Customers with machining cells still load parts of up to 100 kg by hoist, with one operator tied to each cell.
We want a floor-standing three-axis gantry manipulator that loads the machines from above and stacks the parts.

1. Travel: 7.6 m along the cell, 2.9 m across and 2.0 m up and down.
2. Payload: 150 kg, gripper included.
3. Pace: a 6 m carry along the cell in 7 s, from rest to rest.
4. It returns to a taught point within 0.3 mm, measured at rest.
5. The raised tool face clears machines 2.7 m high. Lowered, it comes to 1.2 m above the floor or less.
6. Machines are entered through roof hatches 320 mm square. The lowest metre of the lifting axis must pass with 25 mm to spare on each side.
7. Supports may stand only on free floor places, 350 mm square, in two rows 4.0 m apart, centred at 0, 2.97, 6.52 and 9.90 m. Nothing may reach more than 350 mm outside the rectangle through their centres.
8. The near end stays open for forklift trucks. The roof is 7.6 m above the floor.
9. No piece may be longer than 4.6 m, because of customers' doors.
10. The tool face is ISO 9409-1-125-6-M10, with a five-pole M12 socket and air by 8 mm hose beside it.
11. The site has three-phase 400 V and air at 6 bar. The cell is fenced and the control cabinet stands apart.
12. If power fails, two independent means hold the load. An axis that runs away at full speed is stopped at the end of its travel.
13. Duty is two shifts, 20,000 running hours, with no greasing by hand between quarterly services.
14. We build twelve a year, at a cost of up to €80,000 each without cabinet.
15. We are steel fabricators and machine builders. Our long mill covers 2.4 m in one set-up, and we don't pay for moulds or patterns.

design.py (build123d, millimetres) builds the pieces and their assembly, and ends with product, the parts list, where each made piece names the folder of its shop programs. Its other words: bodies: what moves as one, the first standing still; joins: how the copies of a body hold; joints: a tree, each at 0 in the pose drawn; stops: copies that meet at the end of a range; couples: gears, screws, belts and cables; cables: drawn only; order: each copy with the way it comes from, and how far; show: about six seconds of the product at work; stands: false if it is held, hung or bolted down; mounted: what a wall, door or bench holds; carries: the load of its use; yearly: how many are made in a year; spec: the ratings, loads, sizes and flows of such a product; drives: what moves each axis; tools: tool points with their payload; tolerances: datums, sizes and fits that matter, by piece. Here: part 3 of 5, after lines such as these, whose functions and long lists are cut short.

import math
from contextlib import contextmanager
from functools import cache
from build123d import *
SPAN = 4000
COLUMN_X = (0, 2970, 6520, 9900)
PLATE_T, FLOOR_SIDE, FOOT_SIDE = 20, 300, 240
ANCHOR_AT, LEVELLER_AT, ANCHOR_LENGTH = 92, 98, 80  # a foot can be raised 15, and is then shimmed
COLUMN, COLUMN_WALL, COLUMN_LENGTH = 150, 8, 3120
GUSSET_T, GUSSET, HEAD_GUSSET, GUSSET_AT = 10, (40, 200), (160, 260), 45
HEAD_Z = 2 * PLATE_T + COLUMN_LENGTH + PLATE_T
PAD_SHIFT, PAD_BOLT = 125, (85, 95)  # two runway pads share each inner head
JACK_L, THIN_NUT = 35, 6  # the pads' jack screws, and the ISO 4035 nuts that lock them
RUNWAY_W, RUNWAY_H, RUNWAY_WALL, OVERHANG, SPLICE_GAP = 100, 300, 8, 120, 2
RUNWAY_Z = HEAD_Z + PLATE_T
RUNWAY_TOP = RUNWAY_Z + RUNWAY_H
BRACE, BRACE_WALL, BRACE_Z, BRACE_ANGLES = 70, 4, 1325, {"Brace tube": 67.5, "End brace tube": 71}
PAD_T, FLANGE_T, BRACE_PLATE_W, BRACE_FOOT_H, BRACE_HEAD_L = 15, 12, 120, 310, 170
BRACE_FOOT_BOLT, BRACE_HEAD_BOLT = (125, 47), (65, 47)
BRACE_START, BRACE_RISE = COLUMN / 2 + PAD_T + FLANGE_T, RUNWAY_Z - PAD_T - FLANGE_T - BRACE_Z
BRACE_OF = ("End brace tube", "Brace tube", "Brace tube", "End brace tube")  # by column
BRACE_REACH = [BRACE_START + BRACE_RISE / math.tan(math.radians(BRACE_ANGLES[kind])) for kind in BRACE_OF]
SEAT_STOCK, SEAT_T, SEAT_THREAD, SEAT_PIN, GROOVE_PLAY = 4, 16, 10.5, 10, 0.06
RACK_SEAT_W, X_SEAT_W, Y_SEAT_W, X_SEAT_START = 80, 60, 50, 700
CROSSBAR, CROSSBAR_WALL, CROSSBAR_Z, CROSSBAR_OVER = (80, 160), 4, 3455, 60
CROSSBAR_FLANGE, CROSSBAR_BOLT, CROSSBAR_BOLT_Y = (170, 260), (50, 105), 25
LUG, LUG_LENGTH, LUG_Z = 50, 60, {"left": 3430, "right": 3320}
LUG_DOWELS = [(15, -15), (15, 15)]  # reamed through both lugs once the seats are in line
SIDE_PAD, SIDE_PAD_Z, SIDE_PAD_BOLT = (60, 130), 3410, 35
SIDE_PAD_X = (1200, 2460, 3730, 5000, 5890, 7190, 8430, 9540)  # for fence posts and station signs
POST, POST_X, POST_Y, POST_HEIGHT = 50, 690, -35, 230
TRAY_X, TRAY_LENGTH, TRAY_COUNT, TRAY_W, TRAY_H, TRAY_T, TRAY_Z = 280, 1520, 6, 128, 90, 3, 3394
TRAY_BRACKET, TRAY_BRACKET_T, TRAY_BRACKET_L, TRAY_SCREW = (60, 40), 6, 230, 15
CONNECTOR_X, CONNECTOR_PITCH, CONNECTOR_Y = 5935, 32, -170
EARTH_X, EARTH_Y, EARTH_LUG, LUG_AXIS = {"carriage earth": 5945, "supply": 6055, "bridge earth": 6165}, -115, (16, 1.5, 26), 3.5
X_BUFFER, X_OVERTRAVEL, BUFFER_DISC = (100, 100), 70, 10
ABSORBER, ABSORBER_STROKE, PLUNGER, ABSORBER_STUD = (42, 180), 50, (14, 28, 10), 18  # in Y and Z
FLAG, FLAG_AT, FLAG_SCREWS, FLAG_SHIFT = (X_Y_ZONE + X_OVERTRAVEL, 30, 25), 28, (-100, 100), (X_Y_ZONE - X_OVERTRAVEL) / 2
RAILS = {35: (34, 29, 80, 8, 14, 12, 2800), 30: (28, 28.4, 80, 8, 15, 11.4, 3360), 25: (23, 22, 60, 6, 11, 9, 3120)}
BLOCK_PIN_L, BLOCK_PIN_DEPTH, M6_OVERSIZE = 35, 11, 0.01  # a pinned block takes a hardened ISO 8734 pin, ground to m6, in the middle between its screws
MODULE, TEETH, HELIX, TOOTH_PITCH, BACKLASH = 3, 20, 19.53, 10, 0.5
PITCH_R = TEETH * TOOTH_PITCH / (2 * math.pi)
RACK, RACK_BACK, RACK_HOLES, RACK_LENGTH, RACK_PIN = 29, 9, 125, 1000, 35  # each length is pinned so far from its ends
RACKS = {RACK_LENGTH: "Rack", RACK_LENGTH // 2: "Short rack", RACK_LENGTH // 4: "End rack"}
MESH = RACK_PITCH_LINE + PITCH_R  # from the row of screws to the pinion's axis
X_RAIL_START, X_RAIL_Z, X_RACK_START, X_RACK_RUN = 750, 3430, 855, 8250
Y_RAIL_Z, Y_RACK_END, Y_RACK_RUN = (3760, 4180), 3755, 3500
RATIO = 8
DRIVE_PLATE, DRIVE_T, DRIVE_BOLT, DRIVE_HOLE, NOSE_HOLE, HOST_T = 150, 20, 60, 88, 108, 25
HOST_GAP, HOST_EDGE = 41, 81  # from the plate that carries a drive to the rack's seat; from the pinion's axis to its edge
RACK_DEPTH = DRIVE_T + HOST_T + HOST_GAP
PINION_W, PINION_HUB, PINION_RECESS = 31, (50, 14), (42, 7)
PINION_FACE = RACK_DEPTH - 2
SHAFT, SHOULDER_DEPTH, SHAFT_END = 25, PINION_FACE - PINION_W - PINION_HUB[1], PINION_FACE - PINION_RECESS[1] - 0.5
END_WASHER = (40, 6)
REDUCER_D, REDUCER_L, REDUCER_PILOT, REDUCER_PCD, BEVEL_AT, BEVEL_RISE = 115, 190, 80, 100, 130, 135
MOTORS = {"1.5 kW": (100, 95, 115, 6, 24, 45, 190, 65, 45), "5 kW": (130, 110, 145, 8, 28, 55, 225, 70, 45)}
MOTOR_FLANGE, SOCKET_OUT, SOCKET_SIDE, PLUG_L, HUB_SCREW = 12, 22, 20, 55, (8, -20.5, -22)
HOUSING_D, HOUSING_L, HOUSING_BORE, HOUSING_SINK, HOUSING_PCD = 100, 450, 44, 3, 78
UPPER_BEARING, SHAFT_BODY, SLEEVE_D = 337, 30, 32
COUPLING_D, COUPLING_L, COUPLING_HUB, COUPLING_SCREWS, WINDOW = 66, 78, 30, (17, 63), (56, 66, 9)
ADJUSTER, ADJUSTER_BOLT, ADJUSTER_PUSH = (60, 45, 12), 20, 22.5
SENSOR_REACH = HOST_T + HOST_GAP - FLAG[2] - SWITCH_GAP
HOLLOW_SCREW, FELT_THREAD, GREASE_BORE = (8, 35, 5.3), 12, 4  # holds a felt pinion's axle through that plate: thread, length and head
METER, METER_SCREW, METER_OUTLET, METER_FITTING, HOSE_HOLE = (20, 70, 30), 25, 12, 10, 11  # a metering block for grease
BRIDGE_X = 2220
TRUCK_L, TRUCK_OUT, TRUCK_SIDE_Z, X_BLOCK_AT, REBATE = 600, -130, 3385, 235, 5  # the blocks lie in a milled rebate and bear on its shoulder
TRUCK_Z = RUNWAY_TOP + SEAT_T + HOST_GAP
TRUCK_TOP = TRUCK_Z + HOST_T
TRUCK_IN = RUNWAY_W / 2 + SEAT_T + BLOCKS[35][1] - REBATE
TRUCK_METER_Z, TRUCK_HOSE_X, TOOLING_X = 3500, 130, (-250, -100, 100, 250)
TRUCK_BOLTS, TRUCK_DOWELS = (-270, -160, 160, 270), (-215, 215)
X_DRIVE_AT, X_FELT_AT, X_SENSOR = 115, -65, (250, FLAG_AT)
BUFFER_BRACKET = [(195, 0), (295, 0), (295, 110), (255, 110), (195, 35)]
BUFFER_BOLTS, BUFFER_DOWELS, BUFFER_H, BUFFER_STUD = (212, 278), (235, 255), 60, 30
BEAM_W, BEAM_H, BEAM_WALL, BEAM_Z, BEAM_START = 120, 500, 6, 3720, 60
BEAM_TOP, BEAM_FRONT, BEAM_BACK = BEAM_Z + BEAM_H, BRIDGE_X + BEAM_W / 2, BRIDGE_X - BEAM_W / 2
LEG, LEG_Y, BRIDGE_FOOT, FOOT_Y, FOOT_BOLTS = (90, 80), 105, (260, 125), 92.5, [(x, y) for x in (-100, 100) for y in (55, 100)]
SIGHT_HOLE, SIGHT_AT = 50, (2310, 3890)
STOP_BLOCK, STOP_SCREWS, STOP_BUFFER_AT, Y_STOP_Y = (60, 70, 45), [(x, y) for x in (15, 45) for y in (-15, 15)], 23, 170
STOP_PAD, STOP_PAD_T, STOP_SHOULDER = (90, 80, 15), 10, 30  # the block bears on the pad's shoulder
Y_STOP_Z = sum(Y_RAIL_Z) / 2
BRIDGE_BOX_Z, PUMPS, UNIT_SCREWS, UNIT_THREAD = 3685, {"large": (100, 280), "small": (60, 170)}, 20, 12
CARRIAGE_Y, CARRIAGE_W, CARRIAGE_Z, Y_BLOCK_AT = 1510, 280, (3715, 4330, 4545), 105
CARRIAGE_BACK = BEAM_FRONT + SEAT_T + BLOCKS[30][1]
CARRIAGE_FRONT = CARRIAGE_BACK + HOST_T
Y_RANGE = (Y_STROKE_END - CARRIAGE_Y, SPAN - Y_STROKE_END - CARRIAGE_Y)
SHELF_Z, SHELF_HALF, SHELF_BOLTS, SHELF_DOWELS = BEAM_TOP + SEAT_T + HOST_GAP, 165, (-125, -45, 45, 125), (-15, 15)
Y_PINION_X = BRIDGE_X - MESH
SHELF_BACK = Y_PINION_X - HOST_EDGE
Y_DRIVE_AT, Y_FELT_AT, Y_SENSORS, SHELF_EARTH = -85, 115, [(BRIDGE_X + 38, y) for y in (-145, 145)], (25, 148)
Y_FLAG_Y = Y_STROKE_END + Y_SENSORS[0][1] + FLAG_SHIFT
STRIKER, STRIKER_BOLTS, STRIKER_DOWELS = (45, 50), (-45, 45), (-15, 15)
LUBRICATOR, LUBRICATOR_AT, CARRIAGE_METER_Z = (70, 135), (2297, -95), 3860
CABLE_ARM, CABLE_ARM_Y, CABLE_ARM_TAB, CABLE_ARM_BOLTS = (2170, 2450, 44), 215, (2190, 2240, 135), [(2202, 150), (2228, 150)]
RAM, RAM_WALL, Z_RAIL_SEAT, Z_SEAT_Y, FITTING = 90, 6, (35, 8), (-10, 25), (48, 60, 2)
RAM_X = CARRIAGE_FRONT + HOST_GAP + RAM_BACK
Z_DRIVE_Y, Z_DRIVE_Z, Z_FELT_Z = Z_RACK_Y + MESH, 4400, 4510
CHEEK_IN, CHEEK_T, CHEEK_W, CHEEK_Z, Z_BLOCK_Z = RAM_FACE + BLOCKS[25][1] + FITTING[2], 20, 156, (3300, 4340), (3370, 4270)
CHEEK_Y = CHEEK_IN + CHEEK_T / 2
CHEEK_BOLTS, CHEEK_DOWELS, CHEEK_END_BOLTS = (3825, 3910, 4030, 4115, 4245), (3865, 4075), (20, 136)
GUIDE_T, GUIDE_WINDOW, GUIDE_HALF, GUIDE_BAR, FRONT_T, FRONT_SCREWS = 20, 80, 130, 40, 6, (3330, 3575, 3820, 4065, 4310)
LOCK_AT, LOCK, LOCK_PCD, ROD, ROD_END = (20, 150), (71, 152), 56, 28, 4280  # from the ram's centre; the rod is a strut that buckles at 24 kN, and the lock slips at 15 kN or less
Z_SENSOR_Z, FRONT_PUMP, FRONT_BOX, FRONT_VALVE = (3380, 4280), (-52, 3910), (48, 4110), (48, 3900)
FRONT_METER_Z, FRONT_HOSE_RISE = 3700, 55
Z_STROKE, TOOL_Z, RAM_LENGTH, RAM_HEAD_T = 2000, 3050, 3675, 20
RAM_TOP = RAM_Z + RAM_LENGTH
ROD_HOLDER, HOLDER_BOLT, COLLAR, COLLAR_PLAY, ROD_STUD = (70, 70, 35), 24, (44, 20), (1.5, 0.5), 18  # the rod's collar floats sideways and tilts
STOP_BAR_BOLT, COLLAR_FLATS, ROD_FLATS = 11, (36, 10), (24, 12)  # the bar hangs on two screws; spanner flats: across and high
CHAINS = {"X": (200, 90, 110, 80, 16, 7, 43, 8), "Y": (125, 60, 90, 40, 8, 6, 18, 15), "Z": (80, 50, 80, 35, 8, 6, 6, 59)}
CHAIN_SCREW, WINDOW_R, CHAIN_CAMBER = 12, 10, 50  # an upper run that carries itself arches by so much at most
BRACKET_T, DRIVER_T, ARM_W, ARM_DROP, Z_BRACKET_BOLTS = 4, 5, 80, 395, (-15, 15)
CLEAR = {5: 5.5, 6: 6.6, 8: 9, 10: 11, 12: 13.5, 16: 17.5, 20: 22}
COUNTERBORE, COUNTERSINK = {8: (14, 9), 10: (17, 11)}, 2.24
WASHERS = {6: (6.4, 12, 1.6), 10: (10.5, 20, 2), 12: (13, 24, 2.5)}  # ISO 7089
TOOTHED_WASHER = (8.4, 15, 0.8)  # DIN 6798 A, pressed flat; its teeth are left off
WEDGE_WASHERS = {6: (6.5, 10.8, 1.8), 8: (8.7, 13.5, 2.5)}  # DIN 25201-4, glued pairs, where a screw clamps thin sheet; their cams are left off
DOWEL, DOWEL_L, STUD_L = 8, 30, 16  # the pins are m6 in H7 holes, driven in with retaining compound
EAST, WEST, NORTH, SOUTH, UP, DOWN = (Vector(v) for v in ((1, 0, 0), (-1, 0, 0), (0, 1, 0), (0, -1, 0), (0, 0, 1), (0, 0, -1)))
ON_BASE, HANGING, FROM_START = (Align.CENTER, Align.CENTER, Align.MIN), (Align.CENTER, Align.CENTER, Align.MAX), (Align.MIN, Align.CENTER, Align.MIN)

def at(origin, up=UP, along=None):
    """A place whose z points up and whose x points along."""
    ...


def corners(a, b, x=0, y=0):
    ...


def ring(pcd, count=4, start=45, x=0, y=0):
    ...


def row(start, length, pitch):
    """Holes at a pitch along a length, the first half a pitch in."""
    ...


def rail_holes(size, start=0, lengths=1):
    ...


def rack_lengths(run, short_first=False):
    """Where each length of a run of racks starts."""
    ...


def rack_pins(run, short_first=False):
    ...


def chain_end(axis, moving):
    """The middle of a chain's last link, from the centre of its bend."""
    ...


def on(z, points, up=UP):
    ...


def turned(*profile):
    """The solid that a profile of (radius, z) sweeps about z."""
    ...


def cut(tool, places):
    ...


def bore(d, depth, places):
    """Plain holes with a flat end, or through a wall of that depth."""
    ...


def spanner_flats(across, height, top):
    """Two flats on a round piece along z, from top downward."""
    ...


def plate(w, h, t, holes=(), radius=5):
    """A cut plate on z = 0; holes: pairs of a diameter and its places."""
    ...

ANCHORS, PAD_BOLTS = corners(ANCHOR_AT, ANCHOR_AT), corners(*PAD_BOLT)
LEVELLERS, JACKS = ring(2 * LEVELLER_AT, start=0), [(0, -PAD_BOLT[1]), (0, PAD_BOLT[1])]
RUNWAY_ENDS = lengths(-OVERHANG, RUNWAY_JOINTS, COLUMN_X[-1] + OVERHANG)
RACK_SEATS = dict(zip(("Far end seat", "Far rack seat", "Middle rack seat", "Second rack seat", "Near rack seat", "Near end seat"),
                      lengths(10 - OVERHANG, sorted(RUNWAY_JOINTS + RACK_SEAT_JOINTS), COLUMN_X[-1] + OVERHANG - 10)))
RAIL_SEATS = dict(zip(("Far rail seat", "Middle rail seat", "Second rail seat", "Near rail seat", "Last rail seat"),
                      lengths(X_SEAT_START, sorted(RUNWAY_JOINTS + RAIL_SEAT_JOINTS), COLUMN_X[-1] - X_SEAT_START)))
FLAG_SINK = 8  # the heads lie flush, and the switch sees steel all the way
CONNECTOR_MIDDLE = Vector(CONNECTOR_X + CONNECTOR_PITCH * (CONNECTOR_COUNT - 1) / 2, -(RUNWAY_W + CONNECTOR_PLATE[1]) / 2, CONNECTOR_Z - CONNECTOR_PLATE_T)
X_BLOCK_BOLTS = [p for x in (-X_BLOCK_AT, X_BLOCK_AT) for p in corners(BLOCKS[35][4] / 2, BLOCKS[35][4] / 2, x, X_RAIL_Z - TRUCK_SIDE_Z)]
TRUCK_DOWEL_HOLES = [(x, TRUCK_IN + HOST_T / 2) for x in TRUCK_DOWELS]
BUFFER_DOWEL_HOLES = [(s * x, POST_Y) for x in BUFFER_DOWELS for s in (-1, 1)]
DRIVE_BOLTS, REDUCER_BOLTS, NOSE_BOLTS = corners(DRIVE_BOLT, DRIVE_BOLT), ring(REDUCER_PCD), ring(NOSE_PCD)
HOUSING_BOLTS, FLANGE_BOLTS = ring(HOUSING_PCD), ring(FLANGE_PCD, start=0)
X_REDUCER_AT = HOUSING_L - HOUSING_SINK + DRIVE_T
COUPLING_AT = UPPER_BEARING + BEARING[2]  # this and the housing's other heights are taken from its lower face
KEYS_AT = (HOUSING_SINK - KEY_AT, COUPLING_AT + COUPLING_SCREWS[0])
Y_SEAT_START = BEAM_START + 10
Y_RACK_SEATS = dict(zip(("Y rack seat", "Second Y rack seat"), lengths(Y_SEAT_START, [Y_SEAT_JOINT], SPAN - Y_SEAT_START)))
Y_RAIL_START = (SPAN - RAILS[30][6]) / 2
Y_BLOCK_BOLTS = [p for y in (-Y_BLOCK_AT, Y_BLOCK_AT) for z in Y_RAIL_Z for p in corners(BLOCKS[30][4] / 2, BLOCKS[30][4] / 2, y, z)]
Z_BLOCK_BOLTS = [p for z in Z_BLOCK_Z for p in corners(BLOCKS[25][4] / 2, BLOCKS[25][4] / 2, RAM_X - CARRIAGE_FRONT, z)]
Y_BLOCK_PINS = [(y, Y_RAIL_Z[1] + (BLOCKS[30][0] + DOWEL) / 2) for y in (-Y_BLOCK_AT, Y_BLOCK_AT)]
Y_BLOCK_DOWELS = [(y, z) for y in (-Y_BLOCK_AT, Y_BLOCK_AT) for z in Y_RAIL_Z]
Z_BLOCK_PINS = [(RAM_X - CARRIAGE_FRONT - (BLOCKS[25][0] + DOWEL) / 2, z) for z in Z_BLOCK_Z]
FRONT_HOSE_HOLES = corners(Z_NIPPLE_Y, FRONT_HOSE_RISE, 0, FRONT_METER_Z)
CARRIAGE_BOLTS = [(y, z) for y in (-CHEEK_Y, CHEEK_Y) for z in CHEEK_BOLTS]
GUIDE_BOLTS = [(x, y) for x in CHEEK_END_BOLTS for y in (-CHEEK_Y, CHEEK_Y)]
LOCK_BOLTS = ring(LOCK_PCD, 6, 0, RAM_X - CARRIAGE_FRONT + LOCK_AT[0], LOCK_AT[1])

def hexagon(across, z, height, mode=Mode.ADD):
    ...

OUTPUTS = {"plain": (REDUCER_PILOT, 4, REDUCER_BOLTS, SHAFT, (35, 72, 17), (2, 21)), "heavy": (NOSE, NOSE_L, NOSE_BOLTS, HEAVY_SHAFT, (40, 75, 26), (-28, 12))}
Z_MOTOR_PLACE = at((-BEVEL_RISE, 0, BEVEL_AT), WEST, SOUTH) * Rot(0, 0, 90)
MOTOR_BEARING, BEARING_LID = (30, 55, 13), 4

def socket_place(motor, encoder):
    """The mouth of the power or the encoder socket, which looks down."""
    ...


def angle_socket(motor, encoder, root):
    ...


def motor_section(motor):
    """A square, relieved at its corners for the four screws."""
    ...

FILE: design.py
def make_motor_case(motor):
    frame, pilot, pcd, m, _, _, case = MOTORS[motor][:7]
    lid, (small, large, wide) = BEARING_LID, MOTOR_BEARING
    with BuildPart() as p:
        add(plate(frame, frame, MOTOR_FLANGE, [(CLEAR[m], ring(pcd))], radius=8))
        extrude(motor_section(motor), amount=case)
        Cylinder(pilot / 2 - 0.015, 3, align=HANGING)
        angle_socket(motor, False, frame / 2 - 2)
        add(turned((0, -3), (small / 2 + 0.05, -3), (small / 2 + 0.05, lid), (large / 2, lid), (large / 2, lid + wide), (0.43 * frame, lid + wide), (0.43 * frame, case - lid - wide),
                   (large / 2, case - lid - wide), (large / 2, case - lid), (small / 2 + 0.05, case - lid), (small / 2 + 0.05, case), (0, case)), mode=Mode.SUBTRACT)
    return p.part


def make_motor_stator(motor):
    """The stack with its end windings."""
    frame, case = MOTORS[motor][0], MOTORS[motor][6]
    inner, outer = 0.26 * frame, 0.43 * frame
    return turned((inner + 3, 22), (outer - 4, 22), (outer - 4, 38), (outer, 38), (outer, case - 38), (outer - 4, case - 38), (outer - 4, case - 22), (inner + 3, case - 22),
                  (inner + 3, case - 38), (inner, case - 38), (inner, 38), (inner + 3, 38))


def make_motor_rotor(motor):
    """Shaft, magnets, brake disc and encoder disc."""
    frame, _, _, _, shaft, length, case, brake, _ = MOTORS[motor]
    journal, shoulder, magnets, top = MOTOR_BEARING[0] / 2 - 0.02, BEARING_LID + MOTOR_BEARING[2] + 0.05, 0.26 * frame - 0.7, case + brake
    return turned((0, -length), (shaft / 2 - 1, -length), (shaft / 2 - 0.01, 1 - length), (shaft / 2 - 0.01, -3), (journal, -3), (journal, shoulder), (18, shoulder), (18, 38), (magnets, 38),
                  (magnets, case - 38), (18, case - 38), (18, case - shoulder), (journal, case - shoulder), (journal, case + 8), (0.33 * frame, case + 8), (0.33 * frame, case + 14),
                  (5, case + 14), (5, top + 12), (20, top + 12), (20, top + 14), (0, top + 14))


def make_motor_brake(motor):
    frame, *_, case, brake, _ = MOTORS[motor]
    with BuildPart() as p:
        extrude(Plane.XY.offset(case) * motor_section(motor), amount=brake)
        add(turned((0, case), (0.35 * frame, case), (0.35 * frame, case + 14.3), (6, case + 14.3), (6, case + brake), (0, case + brake)), mode=Mode.SUBTRACT)
        add(turned((0.18 * frame, case + 24), (0.3 * frame, case + 24), (0.3 * frame, case + brake), (0.18 * frame, case + brake)), mode=Mode.SUBTRACT)
    return p.part


def make_motor_encoder(motor):
    frame, *_, case, brake, cap = MOTORS[motor]
    low, r = case + brake, 0.42 * frame
    with BuildPart() as p:
        add(turned((0, low), (r, low), (r, low + cap - 6), (r - 6, low + cap), (0, low + cap)))
        angle_socket(motor, True, 15)
        add(turned((0, low), (r - 4, low), (r - 4, low + 16), (24, low + 16), (24, low + 30), (0, low + 30)), mode=Mode.SUBTRACT)
    return p.part


def make_motor_plug():
    """Keyed M23 plug: its nut goes 10 over the socket's mouth at z = 0."""
    return turned((0, 0), (11.5, 0), (11.5, 10), (13.5, 10), (13.5, -8), (12, -9), (12, -38), (9.5, -42), (9.5, -PLUG_L), (0, -PLUG_L))


def make_connector():
    """Panel socket or air coupling, with a gland for its line above; the cabinet's line plugs in from below."""
    with BuildPart() as p:
        add(turned((0, -6), (8, -6), (8, -22), (10, -22), (10, 0), (11, 0), (11, 30), (9, 33), (9, 42), (0, 42)))
        hexagon(24, 0, 6)
    return p.part


def make_earth_lug():
    """Lies on z = 0, with its barrel toward +x."""
    eye, t, reach = EARTH_LUG
    with BuildPart() as p:
        with BuildSketch():
            Circle(eye / 2)
            Rectangle(reach, 5, align=(Align.MIN, Align.CENTER))
            Circle(TOOTHED_WASHER[0] / 2, mode=Mode.SUBTRACT)
        extrude(amount=t)
        with Locations(at((reach, 0, LUG_AXIS), EAST)):
            Cylinder(LUG_AXIS - 0.2, 12, align=HANGING)
    return p.part


def make_tool_port(m):
    """M12 socket or air fitting, screwed through the port plate."""
    with BuildPart() as p:
        add(turned((0, -12), (m / 2, -12), (m / 2, 18), (4.2, 18), (4.2, 8), (0, 8)))
        hexagon(m + 3, 0, 5)
    return p.part


def make_buffer():
    d, length = X_BUFFER
    return turned((0, -BUFFER_STUD), (6, -BUFFER_STUD), (6, 0), (d / 2, 0), (d / 2, length - 8), (d / 2 - 8, length), (0, length))


def make_absorber():
    """A hydraulic buffer on its stud. Its plunger stands out, and is drawn as one with the case."""
    (d, length), (rod, head, cap) = ABSORBER, PLUNGER
    case = length - cap - ABSORBER_STROKE
    return turned((0, -ABSORBER_STUD), (6, -ABSORBER_STUD), (6, 0), (d / 2, 0), (d / 2, case - 2), (d / 2 - 2, case), (rod / 2, case), (rod / 2, length - cap),
                  (head / 2, length - cap), (head / 2, length - 1), (head / 2 - 1, length), (0, length))


def make_sensor():
    """Its face is at z = 0."""
    return turned((0, 0), (6, 0), (6, 50), (7, 50), (7, 68), (4.5, 74), (0, 74))


def unit_threads(z):
    """Two M6 threads in the back of a unit, which lies on x = 0."""
    bore(6, UNIT_THREAD, [at((0, 0, z + d), WEST) for d in (-UNIT_SCREWS, UNIT_SCREWS)])


def make_pump(size):
    d, h = PUMPS[size]
    with BuildPart() as p:
        with BuildSketch(), Locations((0.4 * d, 0)):
            RectangleRounded(0.8 * d, 0.7 * d, 6)
        extrude(amount=72)
        with Locations((d / 2 + 2, 0, 0)):
            add(turned((0, 60), (0.36 * d, 60), (d / 2, 76), (d / 2, 88), (d / 2 - 2, 88), (d / 2 - 2, h - 18), (d / 2, h - 18), (d / 2, h - 6), (d / 2 - 8, h), (0, h)))
        with Locations(*[(0.3 * d + 0.3 * d * k, 0, 0) for k in (0, 1)]):  # grease outlet and M12 socket
            Cylinder(6, 12, align=HANGING)
        unit_threads(40)
    return p.part


METER_OUTLETS = {(y, z): Vector(METER[0] / 2, y * METER_OUTLET, z * (METER[2] / 2 + METER_FITTING)) for y in (-1, 1) for z in (-1, 1)}
METER_ENDS = {y: Vector(METER[0] / 2, y * (METER[1] / 2 + METER_FITTING), 0) for y in (-1, 1)}

def make_metering_block():
    """Its back lies on x = 0. The grease comes in at one end, and may go on from the other; the ports that have no hose are plugged."""
    with BuildPart() as p:
        Box(*METER, align=(Align.MIN, Align.CENTER, Align.CENTER))
        with Locations(*[at(mouth, UP * z) for (_, z), mouth in METER_OUTLETS.items()], *[at(mouth, NORTH * y) for y, mouth in METER_ENDS.items()]):
            Cylinder(5, METER_FITTING, align=HANGING)
        bore(CLEAR[6], METER[0], [at((METER[0], y, 0), EAST) for y in (-METER_SCREW, METER_SCREW)])
    return p.part


LUBRICATOR_PORTS = [Vector(x, 0, LUBRICATOR[1] + METER_FITTING) for x in (-METER_OUTLET, METER_OUTLET)]


def make_lubricator():
    """Stands on its M10 stud, and feeds the Y and Z felt pinions."""
    r, h = LUBRICATOR[0] / 2, LUBRICATOR[1]
    with BuildPart() as p:
        add(turned((0, -18), (5, -18), (5, 0), (r - 3, 0), (r, 3), (r, 30), (r - 2, 30), (r - 2, h - 20), (r - 12, h), (0, h)))
        with Locations(*LUBRICATOR_PORTS):
            Cylinder(5, METER_FITTING, align=HANGING)
    return p.part


BOX_PORTS = [(y, z) for z in (39, 13, -13, -39) for y in (-13, 13)]
BOX_FACE, BOX_TOP = 34, 90


def make_distributor():
    """Eight M12 ports on its face, and the trunk's socket on top."""
    with BuildPart() as p:
        with BuildSketch(Plane.YZ):
            RectangleRounded(54, 2 * (BOX_TOP - 20), 6)
        extrude(amount=24)
        with Locations(*[at((24, y, z), EAST) for y, z in BOX_PORTS]):
            Cylinder(7, BOX_FACE - 24, align=ON_BASE)
        with Locations((12, 0, BOX_TOP)):
            Cylinder(9, 20, align=HANGING)
        unit_threads(0)
    return p.part


VALVE_PORTS = {"air": (20, 22, 55), "coil": (20, -14, 55), "arrester": (20, 22, -55), "tool": (20, -14, -55)}


def make_valve_block():
    with BuildPart() as p:
        with BuildSketch(Plane.YZ):
            RectangleRounded(70, 84, 4)
        extrude(amount=40)
        with Locations(*[(40, y, 0) for y in (-16, 16)]):
            Box(20, 26, 70, align=(Align.MIN, Align.CENTER, Align.CENTER))
        with Locations(*[(x, y, math.copysign(abs(z) - 7, z)) for x, y, z in VALVE_PORTS.values()]):
            Cylinder(7, 14)
        unit_threads(0)
    return p.part


LOCK_PORTS = {"air": 40, "switch": 110}


def make_arrester():
    """Springs close it on the rod; air at the lower port on its +x side opens it, and the switch above that reports it open."""
    d, h = LOCK
    with BuildPart() as p:
        add(turned((ROD / 2 + 0.1, 0), (d / 2, 0), (d / 2, 20), (d / 2 - 2, 22), (d / 2 - 2, h - 25), (d / 2, h - 23), (d / 2, h - 3), (d / 2 - 3, h), (ROD / 2 + 0.1, h)))
        with Locations(*[at((d / 2 - 4, 0, z), EAST) for z in LOCK_PORTS.values()]):
            Cylinder(7, 16, align=ON_BASE)
        bore(6, 14, on(0, ring(LOCK_PCD, 6, 0), DOWN))
    return p.part


def make_arrester_rod():
    """Its M16 end starts at z = 0; it is held by the flats below while the collar is drawn tight."""
    low = ROD_END - RAM_TOP - RAM_HEAD_T
    with BuildPart() as p:
        add(turned((0, low), (ROD / 2 - 3, low), (ROD / 2, low + 6), (ROD / 2, 0), (8, 0), (8, ROD_STUD), (0, ROD_STUD)))
        spanner_flats(*ROD_FLATS, 0)
    return p.part


def make_plug(d, wall, hole):
    """A rubber grommet, open or blind; its collar lies on z = 0, and its lip behind the wall."""
    return turned((hole / 2, 2), (d / 2 + 3, 2), (d / 2 + 3, 0), (d / 2, 0), (d / 2, -wall), (d / 2 + 0.8, -wall), (d / 2 - 1, -wall - 3), (hole / 2, -wall - 3))


def make_edge_guard(window, wall):
    """Rubber channel round a window that is long in x; its upper lip lies on z = 0, and the lower one behind the wall."""
    length, width = window[1] - window[0], window[2]
    with BuildPart() as p:
        for out, z, height in ((3, 0, 2), (0, -wall, wall), (0.8, -wall - 2, 2)):
            with BuildSketch(Plane.XY.offset(z)):
                RectangleRounded(length + 2 * out, width + 2 * out, WINDOW_R + out)
                RectangleRounded(length - 4, width - 4, WINDOW_R - 2, mode=Mode.SUBTRACT)
            extrude(amount=height)
    return p.part


def chain_band(axis, half):
    """The side view of a chain, so far to each side of its pins: a bend about the origin, and both runs toward +x, the fixed one below."""
    r, pitch, *_, fixed, moving = CHAINS[axis]
    count = round(math.pi * r / pitch)
    side = lambda d: [(pitch * moving, r + d), *ring(2 * (r + d), 2 * count, 90)[:count + 1], (pitch * fixed, -r - d)]
    with BuildSketch(Plane.XZ) as band:
        Polygon(*side(half), *side(-half)[::-1], align=None)
    return band.sketch


def chain_gap(axis, opening):
    """What is open between two links: all but the pivots. Toward the inside of the bend it widens by opening."""
    w, h = CHAINS[axis][2:4]
    with BuildPart() as p:
        with BuildSketch(Plane.XZ):
            Polygon((2, 0.6 * h), (-2, 0.6 * h), (-2 - opening, -0.6 * h), (2 + opening, -0.6 * h), align=None)
        extrude(amount=w / 2 + 1, both=True)
        Box(h, w - 6, 0.55 * h, mode=Mode.SUBTRACT)
    return p.part


def chain_inserts(axis, moving):
    r, h = CHAINS[axis][0], CHAINS[axis][3]
    way = UP if moving and axis != "X" else DOWN
    return [at(Vector(chain_end(axis, moving) + x, 0, r if moving else -r) + way * h / 2, way) for x in (-CHAIN_SCREW, CHAIN_SCREW)]


def make_chain(axis, moving):
    r, pitch, w, h, wall, lid, fixed, loose = CHAINS[axis]
    count, far = round(math.pi * r / pitch), 10000
    with BuildPart() as p:
        extrude(chain_band(axis, h / 2), amount=w / 2, both=True)
        extrude(chain_band(axis, h / 2 - lid), amount=w / 2 - wall, both=True, mode=Mode.SUBTRACT)
        with Locations((0 if axis == "Z" else -far / 2, 0, h / 2 + 1 - r)):
            Box(far, far, far, align=(Align.MIN, Align.CENTER, Align.MAX), mode=Mode.SUBTRACT if moving else Mode.INTERSECT)
        cut(chain_gap(axis, pitch * h / r / 4), [at((pitch * k, 0, r if moving else -r), UP if moving else DOWN) for k in range(1, loose if moving else fixed)])
        if moving:
            cut(chain_gap(axis, 0), [Rot(0, -180 * k / count, 0) * Pos(0, 0, r) for k in range(count - 1)])
        bore(6, lid, chain_inserts(axis, moving))
    return p.part


# ================================================================ where each copy stands, and in which order it goes in
PLACES, BODIES, JOINS, ORDER = {}, {}, [], []
FILLING, MOVING = [ORDER], ["frame"]
SCREWS = {"Cap screw": "ISO4762", "Hex bolt": "ISO4017", "Button screw": "ISO7380", "Flat screw": "ISO10642", "Set screw": "ISO4026"}


def copies(piece, places, body=None):
    """Notes the copies of a piece on the body in hand, and gives their names."""
    known = PLACES.setdefault(piece, [])
    names = [f"{piece}-{len(known) + k + 1}" for k in range(len(places))]
    known += places
    BODIES.setdefault(body or MOVING[-1], []).extend(names)
    return names


def step(names, *moves):
    """moves: the way from its place outward."""
    way = {"path": [list(m) for m in moves]} if len(moves) > 1 else {"from": list(moves[0].normalized()), "travel": round(moves[0].length, 1)} if moves else {}
    FILLING[-1].append({"put": names, **way})


def put(piece, places, *moves, body=None, weld=()):
    names = copies(piece, places if isinstance(places, list) else [places], body)
    step(names, *moves)
    JOINS.extend([name, other, "weld"] for name in names for other in weld)  # MAG fillets; thin sheet by TIG
    return names if isinstance(places, list) else names[0]


def way_of(place, local=UP):
    return (place * Pos(local)).position - place.position


def fit(piece, places, travel, body=None):
    """Screws, nuts and pins come in along their own axis."""
    return put(piece, places, way_of(places[0]) * travel, body=body)


def screw(piece, places, body=None, sunk=0):
    return fit(piece, places, int(piece.rpartition("x")[2]) + sunk + 5, body)


def screw_on_washers(piece, places, body=None, washer="Washer", sizes=WASHERS):
    m = int(piece.rpartition("M")[2].partition("x")[0])
    fit(f"{washer} M{m}", places, 10, body)
    screw(piece, [place * Pos(0, 0, sizes[m][2]) for place in places], body)


def locked_screws(piece, places, body=None):
    screw_on_washers(piece, places, body, "Lock washer", WEDGE_WASHERS)


def earth_screws(piece, places):
    """The seat under each lug is bare metal."""
    fit("Earth lug", places, 10)
    fit("Toothed washer", [place * Pos(0, 0, EARTH_LUG[1]) for place in places], 10)
    screw(piece, [place * Pos(0, 0, EARTH_LUG[1] + TOOTHED_WASHER[2]) for place in places])


def screw_flags(places):
    fit("Limit flag", places, 30)
    screw("Cap screw M8x25", [place * Pos(x, 0, FLAG[2] - FLAG_SINK) for place in places for x in FLAG_SCREWS], sunk=FLAG_SINK)


def fit_from_sides(piece, places, travel, centre):
    """Fasteners round a column or a beam, each brought in from its own side."""
    for side in (SOUTH, NORTH, WEST, EAST):
        offsets = [place.position - centre for place in places]
        near = [place for place, off in zip(places, offsets) if (off.Y * side.Y > 1 if side.Y else abs(off.Y) < 1 and off.X * side.X > 0)]
        if near:
            put(piece, near, way_of(near[0]) * travel, side * 150)


def dowels(places, into, depth=DOWEL_L / 2, travel=50, piece="Dowel"):
    """Each pin goes so deep below its place."""
    JOINS.extend([name, into, "press"] for name in fit(piece, [place * Pos(0, 0, -depth) for place in places], travel))


@contextmanager
def group(name, *moves):
    """What is built aside, and then put in as one."""
    FILLING.append([])
    yield
    steps = FILLING.pop()
    FILLING[-1].append({"group": name, "steps": steps})
    step(["@" + name], *moves)


@contextmanager
def link(body):
    MOVING.append(body)
    yield
    MOVING.pop()


def lay(origin, along, across, toward, thick):
    """The place of a flat piece that reaches from origin toward a side; it is turned over where it must be."""
    up = along.cross(across)
    return at(Vector(origin) + toward * (thick if up.dot(toward) < 0 else 0), up, along)


def on_side(s, x, y, z):
    """A point of the left (s = 1) or right (s = -1) runway, with y taken inward from its centre."""
    return Vector(x, SPAN / 2 - s * (SPAN / 2 - y), z)


SIDES, LAID_SEATS = {"left": 1, "right": -1}, []


def stand_column(s, k):
    x, inner = COLUMN_X[k], 0 < k < len(COLUMN_X) - 1
    centre = lambda z, dx=0, dy=0: on_side(s, x, 0, z) + Vector(dx, dy, 0)
    put("Floor plate", at(centre(0)), UP * 50)
    put("Anchor", [at(centre(ANCHOR_LENGTH, *p)) for p in ANCHORS], UP * 30)
    with group(f"column {len(PLACES['Floor plate'])}", UP * 80):
        foot = put("Foot plate", at(centre(PLATE_T)))
        column = put("Column tube", at(centre(2 * PLATE_T)), UP * 30, weld=[foot])
        head = put("Inner head" if inner else "End head", at(centre(HEAD_Z - PLATE_T)), UP * 30, weld=[column])
        for out in (EAST, NORTH, WEST, SOUTH):
            face, side = out * COLUMN / 2, UP.cross(out)
            put("Gusset", [lay(centre(2 * PLATE_T) + face + side * (d - GUSSET_T / 2), out, UP, side, GUSSET_T) for d in (-GUSSET_AT, GUSSET_AT)], out * 60, weld=[foot, column])
            put("Head gusset" if inner and out.X else "Gusset", lay(centre(HEAD_Z - PLATE_T) + face - side * GUSSET_T / 2, out, DOWN, side, GUSSET_T), out * 200, weld=[head, column])
            if out.X:
                put("Column pad", at(centre(BRACE_Z) + face, out, UP), out * 30, weld=[column])
    fit_from_sides("Hex bolt M12x35", [at(centre(PLATE_T + 35, *p)) for p in LEVELLERS], 30, centre(0))
    fit_from_sides("Nut M20", [at(centre(2 * PLATE_T, *p)) for p in ANCHORS], 45, centre(0))


def weld_rack_seat(piece, place, length, beam):
    LAID_SEATS.append((put(piece, place, way_of(place) * 30, weld=[beam]), place, length))


def pin_to_seats(places):
    """Each pin goes into the length of seat that it stands on."""
    for name, start, length in LAID_SEATS:
        points = [(start.inverse() * place).position for place in places]
        mine = [place for place, (x, y, z) in zip(places, points) if 0 < x < length and abs(y) < RACK_SEAT_W / 2 and abs(z - SEAT_T) < 1]
        if mine:
            dowels(mine, name, SEAT_PIN)


def splice(side, k, way):
    """Where the two lugs over an inner column meet."""
    return at(on_side(SIDES[side], COLUMN_X[k], -(RUNWAY_W + LUG) / 2, LUG_Z[side]), way)


def fit_jack(tip, side):
    """A jack screw comes with its nut run on; once the runway is level, the nut is drawn down on the pad."""
    with group(f"jack {len(PLACES.get('Lock nut M12', [])) + 1}", UP * 30, side * 150):
        put(f"Hex bolt M12x{JACK_L}", at(tip + UP * JACK_L))
        put("Lock nut M12", at(tip + UP * PLATE_T), DOWN * 30)


def lift_runway(side, bay):
    s, name, (start, end) = SIDES[side], ("Far", "Middle", "Near")[bay], RUNWAY_ENDS[bay]
    p, inward, wall = lambda *v: on_side(s, *v), NORTH * s, RUNWAY_W / 2
    pads = [COLUMN_X[bay] + (PAD_SHIFT if bay else 0), COLUMN_X[bay + 1] - (PAD_SHIFT if bay < 2 else 0)]
    here, lugs = lambda xs: [x for x in xs if start < x < end], []
    with group(f"{side} runway {bay + 1}", UP * 400):
        beam = put(f"{name} runway", at(p(start, 0, RUNWAY_Z + RUNWAY_H / 2), EAST, NORTH))
        for piece, (a, b) in RACK_SEATS.items():
            if start <= a < end:
                weld_rack_seat(piece, at(p(a, 0, RUNWAY_TOP)), b - a, beam)
        for piece, (a, _) in RAIL_SEATS.items():
            if start <= a < end:
                put(piece, at(p(a, wall, X_RAIL_Z), inward, EAST), inward * 30, weld=[beam])
        put("Runway pad", [at(p(x, 0, HEAD_Z)) for x in pads], DOWN * 30, weld=[beam])
        put("Brace pad", [at(p(x, 0, RUNWAY_Z - PAD_T)) for x in (COLUMN_X[bay] + BRACE_REACH[bay], COLUMN_X[bay + 1] - BRACE_REACH[bay + 1])], DOWN * 30, weld=[beam])
        for k, x, out in ((bay, start, WEST), (bay + 1, end, EAST)):
            if 0 < k < len(COLUMN_X) - 1:
                lugs.append(put("Splice lug", splice(side, k, -out), -inward * 30, weld=[beam]))
            else:
                put("End plate", lay(p(x, 0, RUNWAY_Z), inward, UP, out, FLANGE_T), out * 30, weld=[beam])
        if side == "left":
            brackets = here([TRAY_X + k * TRAY_LENGTH / 2 for k in range(2 * TRAY_COUNT + 1)])
            put("Tray bracket", [at(p(x + TRAY_BRACKET[0] / 2, -wall, TRAY_Z), SOUTH, WEST) for x in brackets], SOUTH * 30, weld=[beam])
            put("Side pad", [at(p(x, -wall, SIDE_PAD_Z), SOUTH, EAST) for x in here(SIDE_PAD_X)], SOUTH * 30, weld=[beam])
            if here([CONNECTOR_X]):
                put("Connector plate", at(CONNECTOR_MIDDLE), SOUTH * 30, weld=[beam])
    for x, dy in ((x, dy) for x in pads for _, dy in JACKS):
        fit_jack(p(x, dy, HEAD_Z), inward * math.copysign(1, dy))
    fit_from_sides("Hex bolt M16x40", [at(p(x + dx, dy, RUNWAY_Z)) for x in pads for dx, dy in PAD_BOLTS], 45, p(0, 0, 0))
    if bay:
        dowels([splice(side, bay, EAST) * Pos(x, y, 0) for x, y in LUG_DOWELS], lugs[0], travel=LUG_LENGTH + DOWEL_L)
        screw("Hex bolt M16x140", [splice(side, bay, WEST) * Pos(0, 0, LUG_LENGTH)])
        fit("Nut M16", [splice(side, bay, EAST) * Pos(0, 0, LUG_LENGTH)], 30)


def fit_brace(s, k, out):
    foot = on_side(s, COLUMN_X[k], 0, BRACE_Z) + out * BRACE_START
    head = on_side(s, COLUMN_X[k], 0, RUNWAY_Z - PAD_T - FLANGE_T) + out * BRACE_REACH[k]
    along = (head - foot).normalized()
    with group(f"brace {len(PLACES.get('Brace foot', [])) + 1}", NORTH * s * 150):
        strut = put(BRACE_OF[k], at(foot, UP * along.dot(out) - out * along.Z, along))
        put("Brace foot", at(foot, -out, UP), -out * 30, weld=[strut])
        put("Brace head", at(head), UP * 30, weld=[strut])
    fit_from_sides("Cap screw M10x25", [at(foot + Vector(0, y, z), out) for z, y in corners(*BRACE_FOOT_BOLT)], 30, foot)
    screw("Cap screw M10x25", [at(head + Vector(x, y, 0), DOWN) for x, y in corners(*BRACE_HEAD_BOLT)])


def fit_crossbar():
    x = -OVERHANG - 2 * FLANGE_T
    flanges = [at(on_side(s, x, CROSSBAR_BOLT_Y, CROSSBAR_Z), EAST, NORTH) for s in SIDES.values()]
    with group("crossbar", WEST * 50):
        bar = put("Crossbar", at((x - CROSSBAR[0] / 2, -CROSSBAR_OVER, CROSSBAR_Z), NORTH, WEST))
        put("Crossbar flange", flanges, EAST * 30, weld=[bar])
        for s in SIDES.values():
            put("Crossbar cap", at(on_side(s, x - CROSSBAR[0] / 2, -CROSSBAR_OVER, CROSSBAR_Z), SOUTH * s, EAST * s), SOUTH * s * 30, weld=[bar])
    screw("Hex bolt M12x25", [flange * hole for flange in flanges for hole in on(0, corners(*CROSSBAR_BOLT), DOWN)])


def lay_rail(size, piece, place):
    _, h, _, m, _, deep, _ = RAILS[size]
    put(piece, place, way_of(place) * 40)
    screw(f"Cap screw M{m}x{20 if m == 6 else 25}", [place * Pos(x, 0, h - deep) for x in rail_holes(size)], sunk=deep)


def lay_racks(start, run, short_first=False):
    """Whole lengths and a short one, each lowered along its teeth, screwed down to a gauge, and pinned."""
    laid = {}
    for x, length in rack_lengths(run, short_first):
        place = start * Pos(x, 0, 0)
        laid[x] = put(RACKS[length], place, way_of(place, ALONG_TEETH) * 40)
    screw("Cap screw M8x25", [start * Pos(x, 0, RACK - 12) for x in row(0, run, RACK_HOLES)], sunk=12)
    pin_to_seats([start * Pos(x, 0, 0) for x in rack_pins(run, short_first)])
    RACK_RUNS.append((start, laid))


def rack_under(drive):
    """The length of rack that a drive's pinion stands in."""
    for start, laid in RACK_RUNS:
        x, y, z = (start.inverse() * drive).position
        if abs(y + MESH) < 1 and abs(z - RACK_DEPTH) < 1:
            return laid[max(first for first in laid if first < x)]


RACK_RUNS, SPINDLES, COUPLES, DRIVES, STOPS, FELT_ROLLERS = [], [], [], [], [], {}
ALONG_TEETH = Vector(math.tan(math.radians(HELIX)), 0, 1)
X_DRIVES = {side: at(on_side(s, BRIDGE_X + X_DRIVE_AT, -MESH, TRUCK_TOP + DRIVE_T), UP, EAST * s) for side, s in SIDES.items()}
Y_DRIVE = at((Y_PINION_X, CARRIAGE_Y + Y_DRIVE_AT, SHELF_Z + HOST_T + DRIVE_T), UP, SOUTH)
Z_DRIVE = at((CARRIAGE_BACK - DRIVE_T, CARRIAGE_Y + Z_DRIVE_Y, Z_DRIVE_Z), WEST, DOWN)
FELTS = {**{f"X {side}": Pos(X_FELT_AT - X_DRIVE_AT, 0, 0) * drive for side, drive in X_DRIVES.items()},
         "Y": Pos(0, Y_FELT_AT - Y_DRIVE_AT, 0) * Y_DRIVE, "Z": Pos(0, 0, Z_FELT_Z - Z_DRIVE_Z) * Z_DRIVE}
MOTOR_PLACES = {**{f"X {side}": (drive * Pos(0, 0, X_REDUCER_AT + REDUCER_L), "1.5 kW") for side, drive in X_DRIVES.items()},
                "Y": (Y_DRIVE * Pos(0, 0, REDUCER_L), "1.5 kW"), "Z": (Z_DRIVE * Z_MOTOR_PLACE, "5 kW")}
# At 3000 rpm. Torques at the pinion, rated and peak: the motor's torque, times 8, at 95% (with the bevel stage 93%); the Z drive's current limit keeps the angle reducer to its 192 N m.
SPEED = 3000 / RATIO / 60 * TEETH * TOOTH_PITCH
FORCES = {"1.5 kW": (4.9 * RATIO * 0.95, 14.7 * RATIO * 0.95), "5 kW": (15.8 * RATIO * 0.93, 192)}


def spindle(name, place):
    SPINDLES.append({"name": name, "type": "hinge", "on": MOVING[-1], "moves": name, "at": list(place.position), "axis": list(way_of(place))})
    return name


def fit_reducer(name, face):
    """A reducer comes as one unit; gives the part that its motor's shaft enters, and its output."""
    shaft, rotor = f"{name} pinion", spindle(f"{name} rotor", MOTOR_PLACES[name][0])
    prefix, output = {"X": ("Reducer", "plain"), "Y": ("Y reducer", "heavy"), "Z": ("Angle reducer", "heavy")}[name[0]]
    parts = copies(f"{prefix} case", [face]) + copies(f"{prefix} bearing", [face * Pos(0, 0, z) for z in OUTPUTS[output][5]])
    carrier, = copies(f"{prefix} carrier", [face], shaft)
    if name == "Z":
        sun, = copies("Angle reducer sun", [face], spindle("Z sun", face))
        hub, = copies("Bevel pinion", [MOTOR_PLACES[name][0]], rotor)
        COUPLES.append({"follows": "Z sun", "drive": shaft, "ratio": RATIO, "between": [sun, carrier], "unit": True})
        COUPLES.append({"follows": rotor, "drive": "Z sun", "ratio": 1, "between": [hub, sun], "unit": True})
        parts.append(sun)
    else:
        hub, = copies(f"{prefix} sun", [face], rotor)
        COUPLES.append({"follows": rotor, "drive": shaft, "ratio": RATIO, "between": [hub, carrier], "unit": True})
    step(parts + [carrier, hub], way_of(face) * 100)
    return hub, carrier


def fit_motor(name, hub):
    (place, size), rotor = MOTOR_PLACES[name], f"{name} rotor"
    _, _, pcd, m, _, _, case = MOTORS[size][:7]
    kind = "Motor" if size == "1.5 kW" else "Lift motor"
    parts = [copies(f"{kind} {part}", [place])[0] for part in ("case", "stator", "brake", "encoder")]
    parts += copies(f"{kind} bearing", [place * Pos(0, 0, z) for z in (BEARING_LID, case - BEARING_LID - MOTOR_BEARING[2])])
    shaft, = copies(f"{kind} rotor", [place], rotor)
    step(parts + [shaft], way_of(place) * 70)
    screw(f"Cap screw M{m}x25", [place * Pos(x, y, MOTOR_FLANGE) for x, y in ring(pcd)])
    screw("Cap screw M6x25", [place * at(HUB_SCREW, EAST)], rotor, sunk=45)
    JOINS.append([hub, shaft, "clamp"])
    rated, peak = (round(torque * 1000 / PITCH_R, -1) for torque in FORCES[size])
    DRIVES.append({"joint": name[0], "by": [parts[1], shaft], "rated": rated, "peak": peak, "speed": SPEED, "brake": True})


def mesh(hinge, wheel, place):
    sense = way_of(place, EAST).dot({"X": EAST, "Y": NORTH, "Z": DOWN}[hinge[0]])
    COUPLES.insert(0, {"follows": hinge, "drive": hinge[0], "ratio": round(sense) * 360 / (TEETH * TOOTH_PITCH), "between": [wheel, rack_under(place)], "unit": True})


def fit_felt(name):
    """The felt pinion comes on its axle; it rolls into mesh as the rack arrives."""
    place = FELTS[name]
    FELT_ROLLERS[name], = copies("Felt roller", [place], spindle(f"{name} felt", place))
    step([*copies("Felt axle", [place]), FELT_ROLLERS[name]], way_of(place, DOWN) * 40)
    fit("Hollow screw", [place * Pos(0, 0, -DRIVE_T)], HOLLOW_SCREW[1] + 5)


def fit_pinion(name, drive):
    shaft, down = f"{name} pinion", way_of(drive, DOWN)
    pinion = put("Pinion" if name[0] == "X" else "Heavy pinion", drive, down * 60, body=shaft)
    washer = drive * at((0, 0, PINION_RECESS[1] - PINION_FACE), DOWN)
    put("End washer", washer, down * 20, body=shaft)
    screw("Flat screw M8x20", [washer * Pos(0, 0, END_WASHER[1])], shaft)
    mesh(shaft, pinion, drive)
    mesh(f"{name} felt", FELT_ROLLERS[name], FELTS[name])


@contextmanager
def drive_unit(name, drive):
    """A drive is built on the bench, lowered clear of its rack, pushed into mesh and bolted down."""
    spindle(f"{name} pinion", drive)
    with group(f"{name} drive", way_of(drive, SOUTH) * 8, way_of(drive) * 120):
        yield
    screw_on_washers("Cap screw M10x40", [drive * Pos(x, y, 0) for x, y in DRIVE_BOLTS])
    edge = drive * at((0, -(-TRUCK_OUT - MESH if name[0] == "X" else CARRIAGE_W / 2 - Z_DRIVE_Y if name == "Z" else HOST_EDGE), -DRIVE_T - HOST_T / 2), SOUTH, EAST)
    put("Adjuster", edge, way_of(edge) * 20)
    screw("Button screw M8x25", [edge * Pos(x, 0, ADJUSTER[2]) for x in (-ADJUSTER_BOLT, ADJUSTER_BOLT)])
    screw("Set screw M8x30", [drive * at((0, -DRIVE_PLATE / 2 - 30, ADJUSTER_PUSH - DRIVE_T - HOST_T / 2), SOUTH)])
    fit("Nut M8", [edge * Pos(0, ADJUSTER_PUSH, ADJUSTER[2])], 20)
    place, size = MOTOR_PLACES[name]
    for piece, encoder in (("Power plug", False), ("Encoder plug", True)):
        put(piece, place * Pos(socket_place(size, encoder)), way_of(place, DOWN) * 15)


def fit_short_drive(name, drive):
    with drive_unit(name, drive):
        put("Drive plate", drive)
        hub, _ = fit_reducer(name, drive)
        screw("Cap screw M10x25", [drive * place for place in on(COUNTERBORE[10][1] - DRIVE_T, NOSE_BOLTS, DOWN)], sunk=11)
        fit_pinion(name, drive)
        fit_motor(name, hub)


def fit_x_drive(side):
    name, drive = f"X {side}", X_DRIVES[side]
    base, face, turning = drive * Pos(0, 0, -HOUSING_SINK), drive * Pos(0, 0, X_REDUCER_AT), f"{name} pinion"

    def bearing(z, way):
        place = base * Pos(0, 0, z)
        inner, = copies("Bearing inner ring", [place], turning)
        step([inner, *copies("Bearing outer ring", [place])], way)
        JOINS.append([inner, shaft, "press"])

    with drive_unit(name, drive):
        put("Drive housing", base)
        with group(f"{name} shaft", DOWN * 420):
            shaft = put("Pinion shaft", base, body=turning)
            bearing(0, DOWN * 100)
        put("Housing plate", drive, DOWN * 100)
        screw("Cap screw M8x25", [drive * place for place in on(COUNTERBORE[8][1] - DRIVE_T, HOUSING_BOLTS, DOWN)], sunk=9)
        put("Shaft sleeve", drive * Pos(0, 0, -SHOULDER_DEPTH), DOWN * 90, body=turning)
        put("Key", base * Pos(0, 0, KEYS_AT[0]), way_of(drive, NORTH) * 20, body=turning)
        fit_pinion(name, drive)
        bearing(UPPER_BEARING, UP * 130)
        put("Key", base * Pos(0, 0, KEYS_AT[1]), way_of(drive, NORTH) * 8, UP * 110, body=turning)
        coupling = put("Coupling", base * Pos(0, 0, COUPLING_AT), UP * 120, body=turning)
        with group(f"{name} reducer", UP * 90):
            put("Reducer plate", face)
            hub, output = fit_reducer(name, face)
            screw("Cap screw M10x25", [face * place for place in on(COUNTERBORE[10][1] - DRIVE_T, REDUCER_BOLTS, DOWN)], sunk=11)
        screw("Cap screw M8x35", [face * place for place in on(0, FLANGE_BOLTS)])
        screw("Cap screw M6x25", [base * at((*HUB_SCREW[:2], COUPLING_AT + z), EAST) for z in COUPLING_SCREWS], turning, sunk=40)
        JOINS.extend([coupling, other, "clamp"] for other in (shaft, output))
        fit_motor(name, hub)


def fit_sensor(face, out, nut_at):
    """An inductive switch, screwed through a plate and locked."""
    with group(f"switch {len(PLACES.get('Limit switch', [])) + 1}", out * 60):
        put("Limit switch", at(face, out))
        put("Switch nut", at(Vector(face) + out * nut_at, out), -out * 60)


def unit_screws(back, heights):
    screw("Button screw M6x16", [at(back + UP * (z + d), WEST) for z in heights for d in (-UNIT_SCREWS, UNIT_SCREWS)])


FRONT_X = CARRIAGE_FRONT + CHEEK_W + FRONT_T
METERS = {**{side: at(on_side(s, BRIDGE_X, TRUCK_IN + HOST_T, TRUCK_METER_Z), UP, NORTH * s) for side, s in SIDES.items()},
          "Y": at((CARRIAGE_BACK, CARRIAGE_Y, CARRIAGE_METER_Z), UP, WEST), "Z": at((FRONT_X, CARRIAGE_Y, FRONT_METER_Z))}


def fit_meter(name):
    put("Metering block", METERS[name], way_of(METERS[name], EAST) * 20)
    screw("Cap screw M6x30", [METERS[name] * at((METER[0], y, 0), EAST) for y in (-METER_SCREW, METER_SCREW)])


def slide_on_truck(side):
    s = SIDES[side]
    p, inward = lambda x, y, z: on_side(s, BRIDGE_X + x, y, z), NORTH * s
    with group(f"{side} truck", WEST * (BRIDGE_X + TRUCK_L / 2 - X_RAIL_START)):
        cheek = put("Truck side", at(p(0, TRUCK_IN + HOST_T, TRUCK_SIDE_Z), -inward, EAST * s))
        put("X block", [at(p(x, RUNWAY_W / 2 + SEAT_T, X_RAIL_Z), inward, EAST if x < 0 else WEST) for x in (-X_BLOCK_AT, X_BLOCK_AT)], -inward * 30)
        screw("Cap screw M8x30", [at(p(x, TRUCK_IN + HOST_T, TRUCK_SIDE_Z + z), inward) for x, z in X_BLOCK_BOLTS])
        fit_meter(side)
        dowels([at(p(x, y, TRUCK_Z)) for x, y in TRUCK_DOWEL_HOLES], cheek)
        deck = put("Truck plate", lay(p(0, 0, TRUCK_Z), EAST, inward, UP, HOST_T), UP * 30)
        screw("Cap screw M12x45", [at(p(x, TRUCK_IN + HOST_T / 2, TRUCK_TOP)) for x in TRUCK_BOLTS])
        fit_felt(f"X {side}")
        dowels([at(p(x, y, TRUCK_TOP)) for x, y in BUFFER_DOWEL_HOLES], deck)
        for out in (WEST, EAST):
            disc = at(p(out.X * BUFFER_BRACKET[2][0], POST_Y, TRUCK_TOP + BUFFER_H), out)
            put("Buffer bracket", lay(p(0, POST_Y - HOST_T / 2, TRUCK_TOP), out, UP, inward, HOST_T), UP * 30)
            screw("Cap screw M12x45", [at(p(out.X * x, POST_Y, TRUCK_Z), DOWN) for x in BUFFER_BOLTS])
            fit("Buffer disc", [disc], 20)
            fit("X buffer", [disc * Pos(0, 0, BUFFER_DISC)], BUFFER_STUD + 5)
    fit_sensor(p(*X_SENSOR, TRUCK_TOP - SENSOR_REACH), UP, SENSOR_REACH)

def stop_block(place):
    with group(f"stop {len(PLACES.get('Stop block', [])) + 1}", way_of(place) * 60):
        put("Stop block", place)
        buffer, = fit("Small buffer", [place * at((STOP_BLOCK[0], 0, STOP_BUFFER_AT), EAST)], 25)
    screw("Cap screw M8x45", [place * hole for hole in on(STOP_BLOCK[2] - COUNTERBORE[8][1], STOP_SCREWS)], sunk=9)
    return buffer


def carriage_point(x, y, z):
    return Vector(x, CARRIAGE_Y + y, z)


def build_carriage():
    c = carriage_point
    back = put("Carriage plate", at(c(CARRIAGE_BACK, 0, 0), EAST, NORTH))
    dowels([at(c(CARRIAGE_BACK, y, z), WEST) for y, z in Y_BLOCK_PINS], back, 20)
    put("Y block", [at(c(BEAM_FRONT + SEAT_T, y, z), EAST, SOUTH if y > 0 else NORTH) for y in (-Y_BLOCK_AT, Y_BLOCK_AT) for z in Y_RAIL_Z], WEST * 30)
    screw("Cap screw M8x35", [at(c(CARRIAGE_FRONT, y, z), EAST) for y, z in Y_BLOCK_BOLTS])
    dowels([at(c(CARRIAGE_BACK, y, z), EAST) for y, z in Y_BLOCK_DOWELS], back, BLOCK_PIN_DEPTH, piece="Block pin")
    dowels([at(c(CARRIAGE_BACK, y, Y_STOP_Z), WEST) for y in STRIKER_DOWELS], back)
    put("Striker", at(c(CARRIAGE_BACK, 0, Y_STOP_Z), EAST, NORTH), WEST * 30)
    screw("Cap screw M10x45", [at(c(CARRIAGE_FRONT, y, Y_STOP_Z), EAST) for y in STRIKER_BOLTS])
    fit_meter("Y")
    with group("shelf", WEST * 40):
        shelf = put("Carriage shelf", at(c(SHELF_BACK, 0, SHELF_Z)))
        dowels([at(c(CARRIAGE_BACK, y, SHELF_Z + HOST_T / 2), EAST) for y in SHELF_DOWELS], shelf)
        fit_felt("Y")
        put("Cable arm", at(c(0, 0, SHELF_Z + HOST_T)), UP * 20)
        locked_screws("Cap screw M6x16", [at(c(x, y, SHELF_Z + HOST_T + BRACKET_T)) for x, y in CABLE_ARM_BOLTS])
        fit("Rack lubricator", [at(c(*LUBRICATOR_AT, SHELF_Z + HOST_T))], 25)
    screw("Cap screw M8x45", [at(c(CARRIAGE_FRONT, y, SHELF_Z + HOST_T / 2), EAST) for y in SHELF_BOLTS])
    fit_felt("Z")
    for out in (SOUTH, NORTH):
        with group(f"cheek {'left' if out.Y < 0 else 'right'}", EAST * 40):
            cheek = put("Guide cheek", lay(c(CARRIAGE_FRONT, out.Y * CHEEK_IN, 0), EAST, UP, out, CHEEK_T))
            dowels([at(c(CARRIAGE_FRONT, out.Y * CHEEK_Y, z), WEST) for z in CHEEK_DOWELS], cheek)
            if out.Y < 0:  # the left rail leads; the right blocks are tightened where their rail takes them
                dowels([at(c(CARRIAGE_FRONT + x, -CHEEK_IN, z), NORTH) for x, z in Z_BLOCK_PINS], cheek, CHEEK_T)
    screw("Cap screw M10x45", [at(c(CARRIAGE_BACK, y, z), WEST) for y, z in CARRIAGE_BOLTS])


def close_guide():
    """The ram stands between the open cheeks with its blocks on; the guide is fitted to it, and closed round it."""
    c, front = carriage_point, CARRIAGE_FRONT + CHEEK_W
    for out in (SOUTH, NORTH):
        put("Fitting plate", [at(c(RAM_X, out.Y * (CHEEK_IN - FITTING[2]), z), out) for z in Z_BLOCK_Z], EAST * 90)
        screw_on_washers("Cap screw M6x30", [at(c(CARRIAGE_FRONT + x, out.Y * (CHEEK_IN + CHEEK_T), z), out) for x, z in Z_BLOCK_BOLTS])
    with group("guide top", EAST * 200):
        put("Guide top", at(c(CARRIAGE_FRONT, 0, CHEEK_Z[1])))
        put("Fall arrester", at(c(RAM_X + LOCK_AT[0], LOCK_AT[1], CHEEK_Z[1] + GUIDE_T)), UP * 20)
        screw("Cap screw M6x30", [at(c(CARRIAGE_FRONT + x, y, CHEEK_Z[1]), DOWN) for x, y in LOCK_BOLTS])
    screw("Cap screw M8x35", [at(c(CARRIAGE_FRONT + x, y, CHEEK_Z[1] + GUIDE_T)) for x, y in GUIDE_BOLTS])
    put("Guide foot", at(c(CARRIAGE_FRONT, 0, CHEEK_Z[0] - GUIDE_T)), EAST * 200)
    screw("Cap screw M8x35", [at(c(CARRIAGE_FRONT + x, y, CHEEK_Z[0] - GUIDE_T), DOWN) for x, y in GUIDE_BOLTS])
    with group("guide front", EAST * 60):
        panel = put("Guide front", at(c(front, 0, 0), EAST, NORTH))
        JOINS.extend([name, panel, "snap"] for name in fit("Hose grommet", [at(c(FRONT_X, y, z), EAST) for y, z in FRONT_HOSE_HOLES], 20))
        for piece, (y, z), screws_at in (("Small pump", FRONT_PUMP, 40), ("Distributor", FRONT_BOX, 0), ("Valve block", FRONT_VALVE, 0)):
            put(piece, at(c(FRONT_X, y, z)), EAST * 20)
            unit_screws(c(front, y, z), [screws_at])
        fit_meter("Z")
    screw("Cap screw M6x16", [at(c(FRONT_X, y, z), EAST) for y in (-CHEEK_Y, CHEEK_Y) for z in FRONT_SCREWS])
    for z in Z_SENSOR_Z:
        fit_sensor(c(front - 1, 0, z), EAST, FRONT_T + 1)


def build_bridge():
    seats = BEAM_FRONT + SEAT_T
    with group("bridge", UP * 500):
        beam = put("Bridge beam", at((BRIDGE_X, BEAM_START, BEAM_Z + BEAM_H / 2), NORTH, WEST))
        put("Y rail seat", [at(on_side(s, BEAM_FRONT, Y_SEAT_START, z), EAST, NORTH * s) for z in Y_RAIL_Z for s in SIDES.values()], EAST * 30, weld=[beam])
        for piece, (a, b) in Y_RACK_SEATS.items():
            weld_rack_seat(piece, at((BRIDGE_X, a, BEAM_TOP), UP, NORTH), b - a, beam)
        for s in SIDES.values():
            put("Beam cap", at(on_side(s, BRIDGE_X, BEAM_START, BEAM_Z + BEAM_H / 2), SOUTH * s, EAST), SOUTH * s * 30, weld=[beam])
            leg = put("Bridge leg", at(on_side(s, BRIDGE_X, LEG_Y, TRUCK_TOP + SEAT_T)), DOWN * 30, weld=[beam])
            put("Bridge foot", at(on_side(s, BRIDGE_X, 0, TRUCK_TOP), UP, EAST * s), DOWN * 30, weld=[leg])
            put("Stop pad", at(on_side(s, BEAM_FRONT, Y_STOP_Y, Y_STOP_Z), EAST, NORTH * s), EAST * 30, weld=[beam])
        JOINS.append([put("Sight plug", at((BEAM_FRONT, *SIGHT_AT), EAST), EAST * 20), beam, "snap"])
        for z in Y_RAIL_Z:
            lay_rail(30, "Y rail", at((seats, Y_RAIL_START, z), EAST, NORTH))
        lay_racks(at((BRIDGE_X, Y_RACK_END, BEAM_TOP + SEAT_T), UP, SOUTH), Y_RACK_RUN)
        screw_flags([at(on_side(s, BRIDGE_X + FLAG_AT, Y_FLAG_Y, BEAM_TOP + SEAT_T), UP, NORTH) for s in SIDES.values()])
        with link("carriage"), group("carriage", SOUTH * (CARRIAGE_Y + CARRIAGE_W)):
            build_carriage()
        for s, end in zip(SIDES.values(), Y_RANGE):
            buffer = stop_block(at(on_side(s, BEAM_FRONT + STOP_PAD_T, Y_STOP_Y, Y_STOP_Z), EAST, NORTH * s))
            STOPS.append({"joint": "Y", "at": end, "between": ["Striker-1", buffer]})
    screw_on_washers("Hex bolt M12x35", [at(on_side(s, BRIDGE_X + x, y, TRUCK_TOP + SEAT_T)) for s in SIDES.values() for x, y in FOOT_BOLTS])


def ram_point(x, y, z):
    return Vector(RAM_X + x, CARRIAGE_Y + y, z)
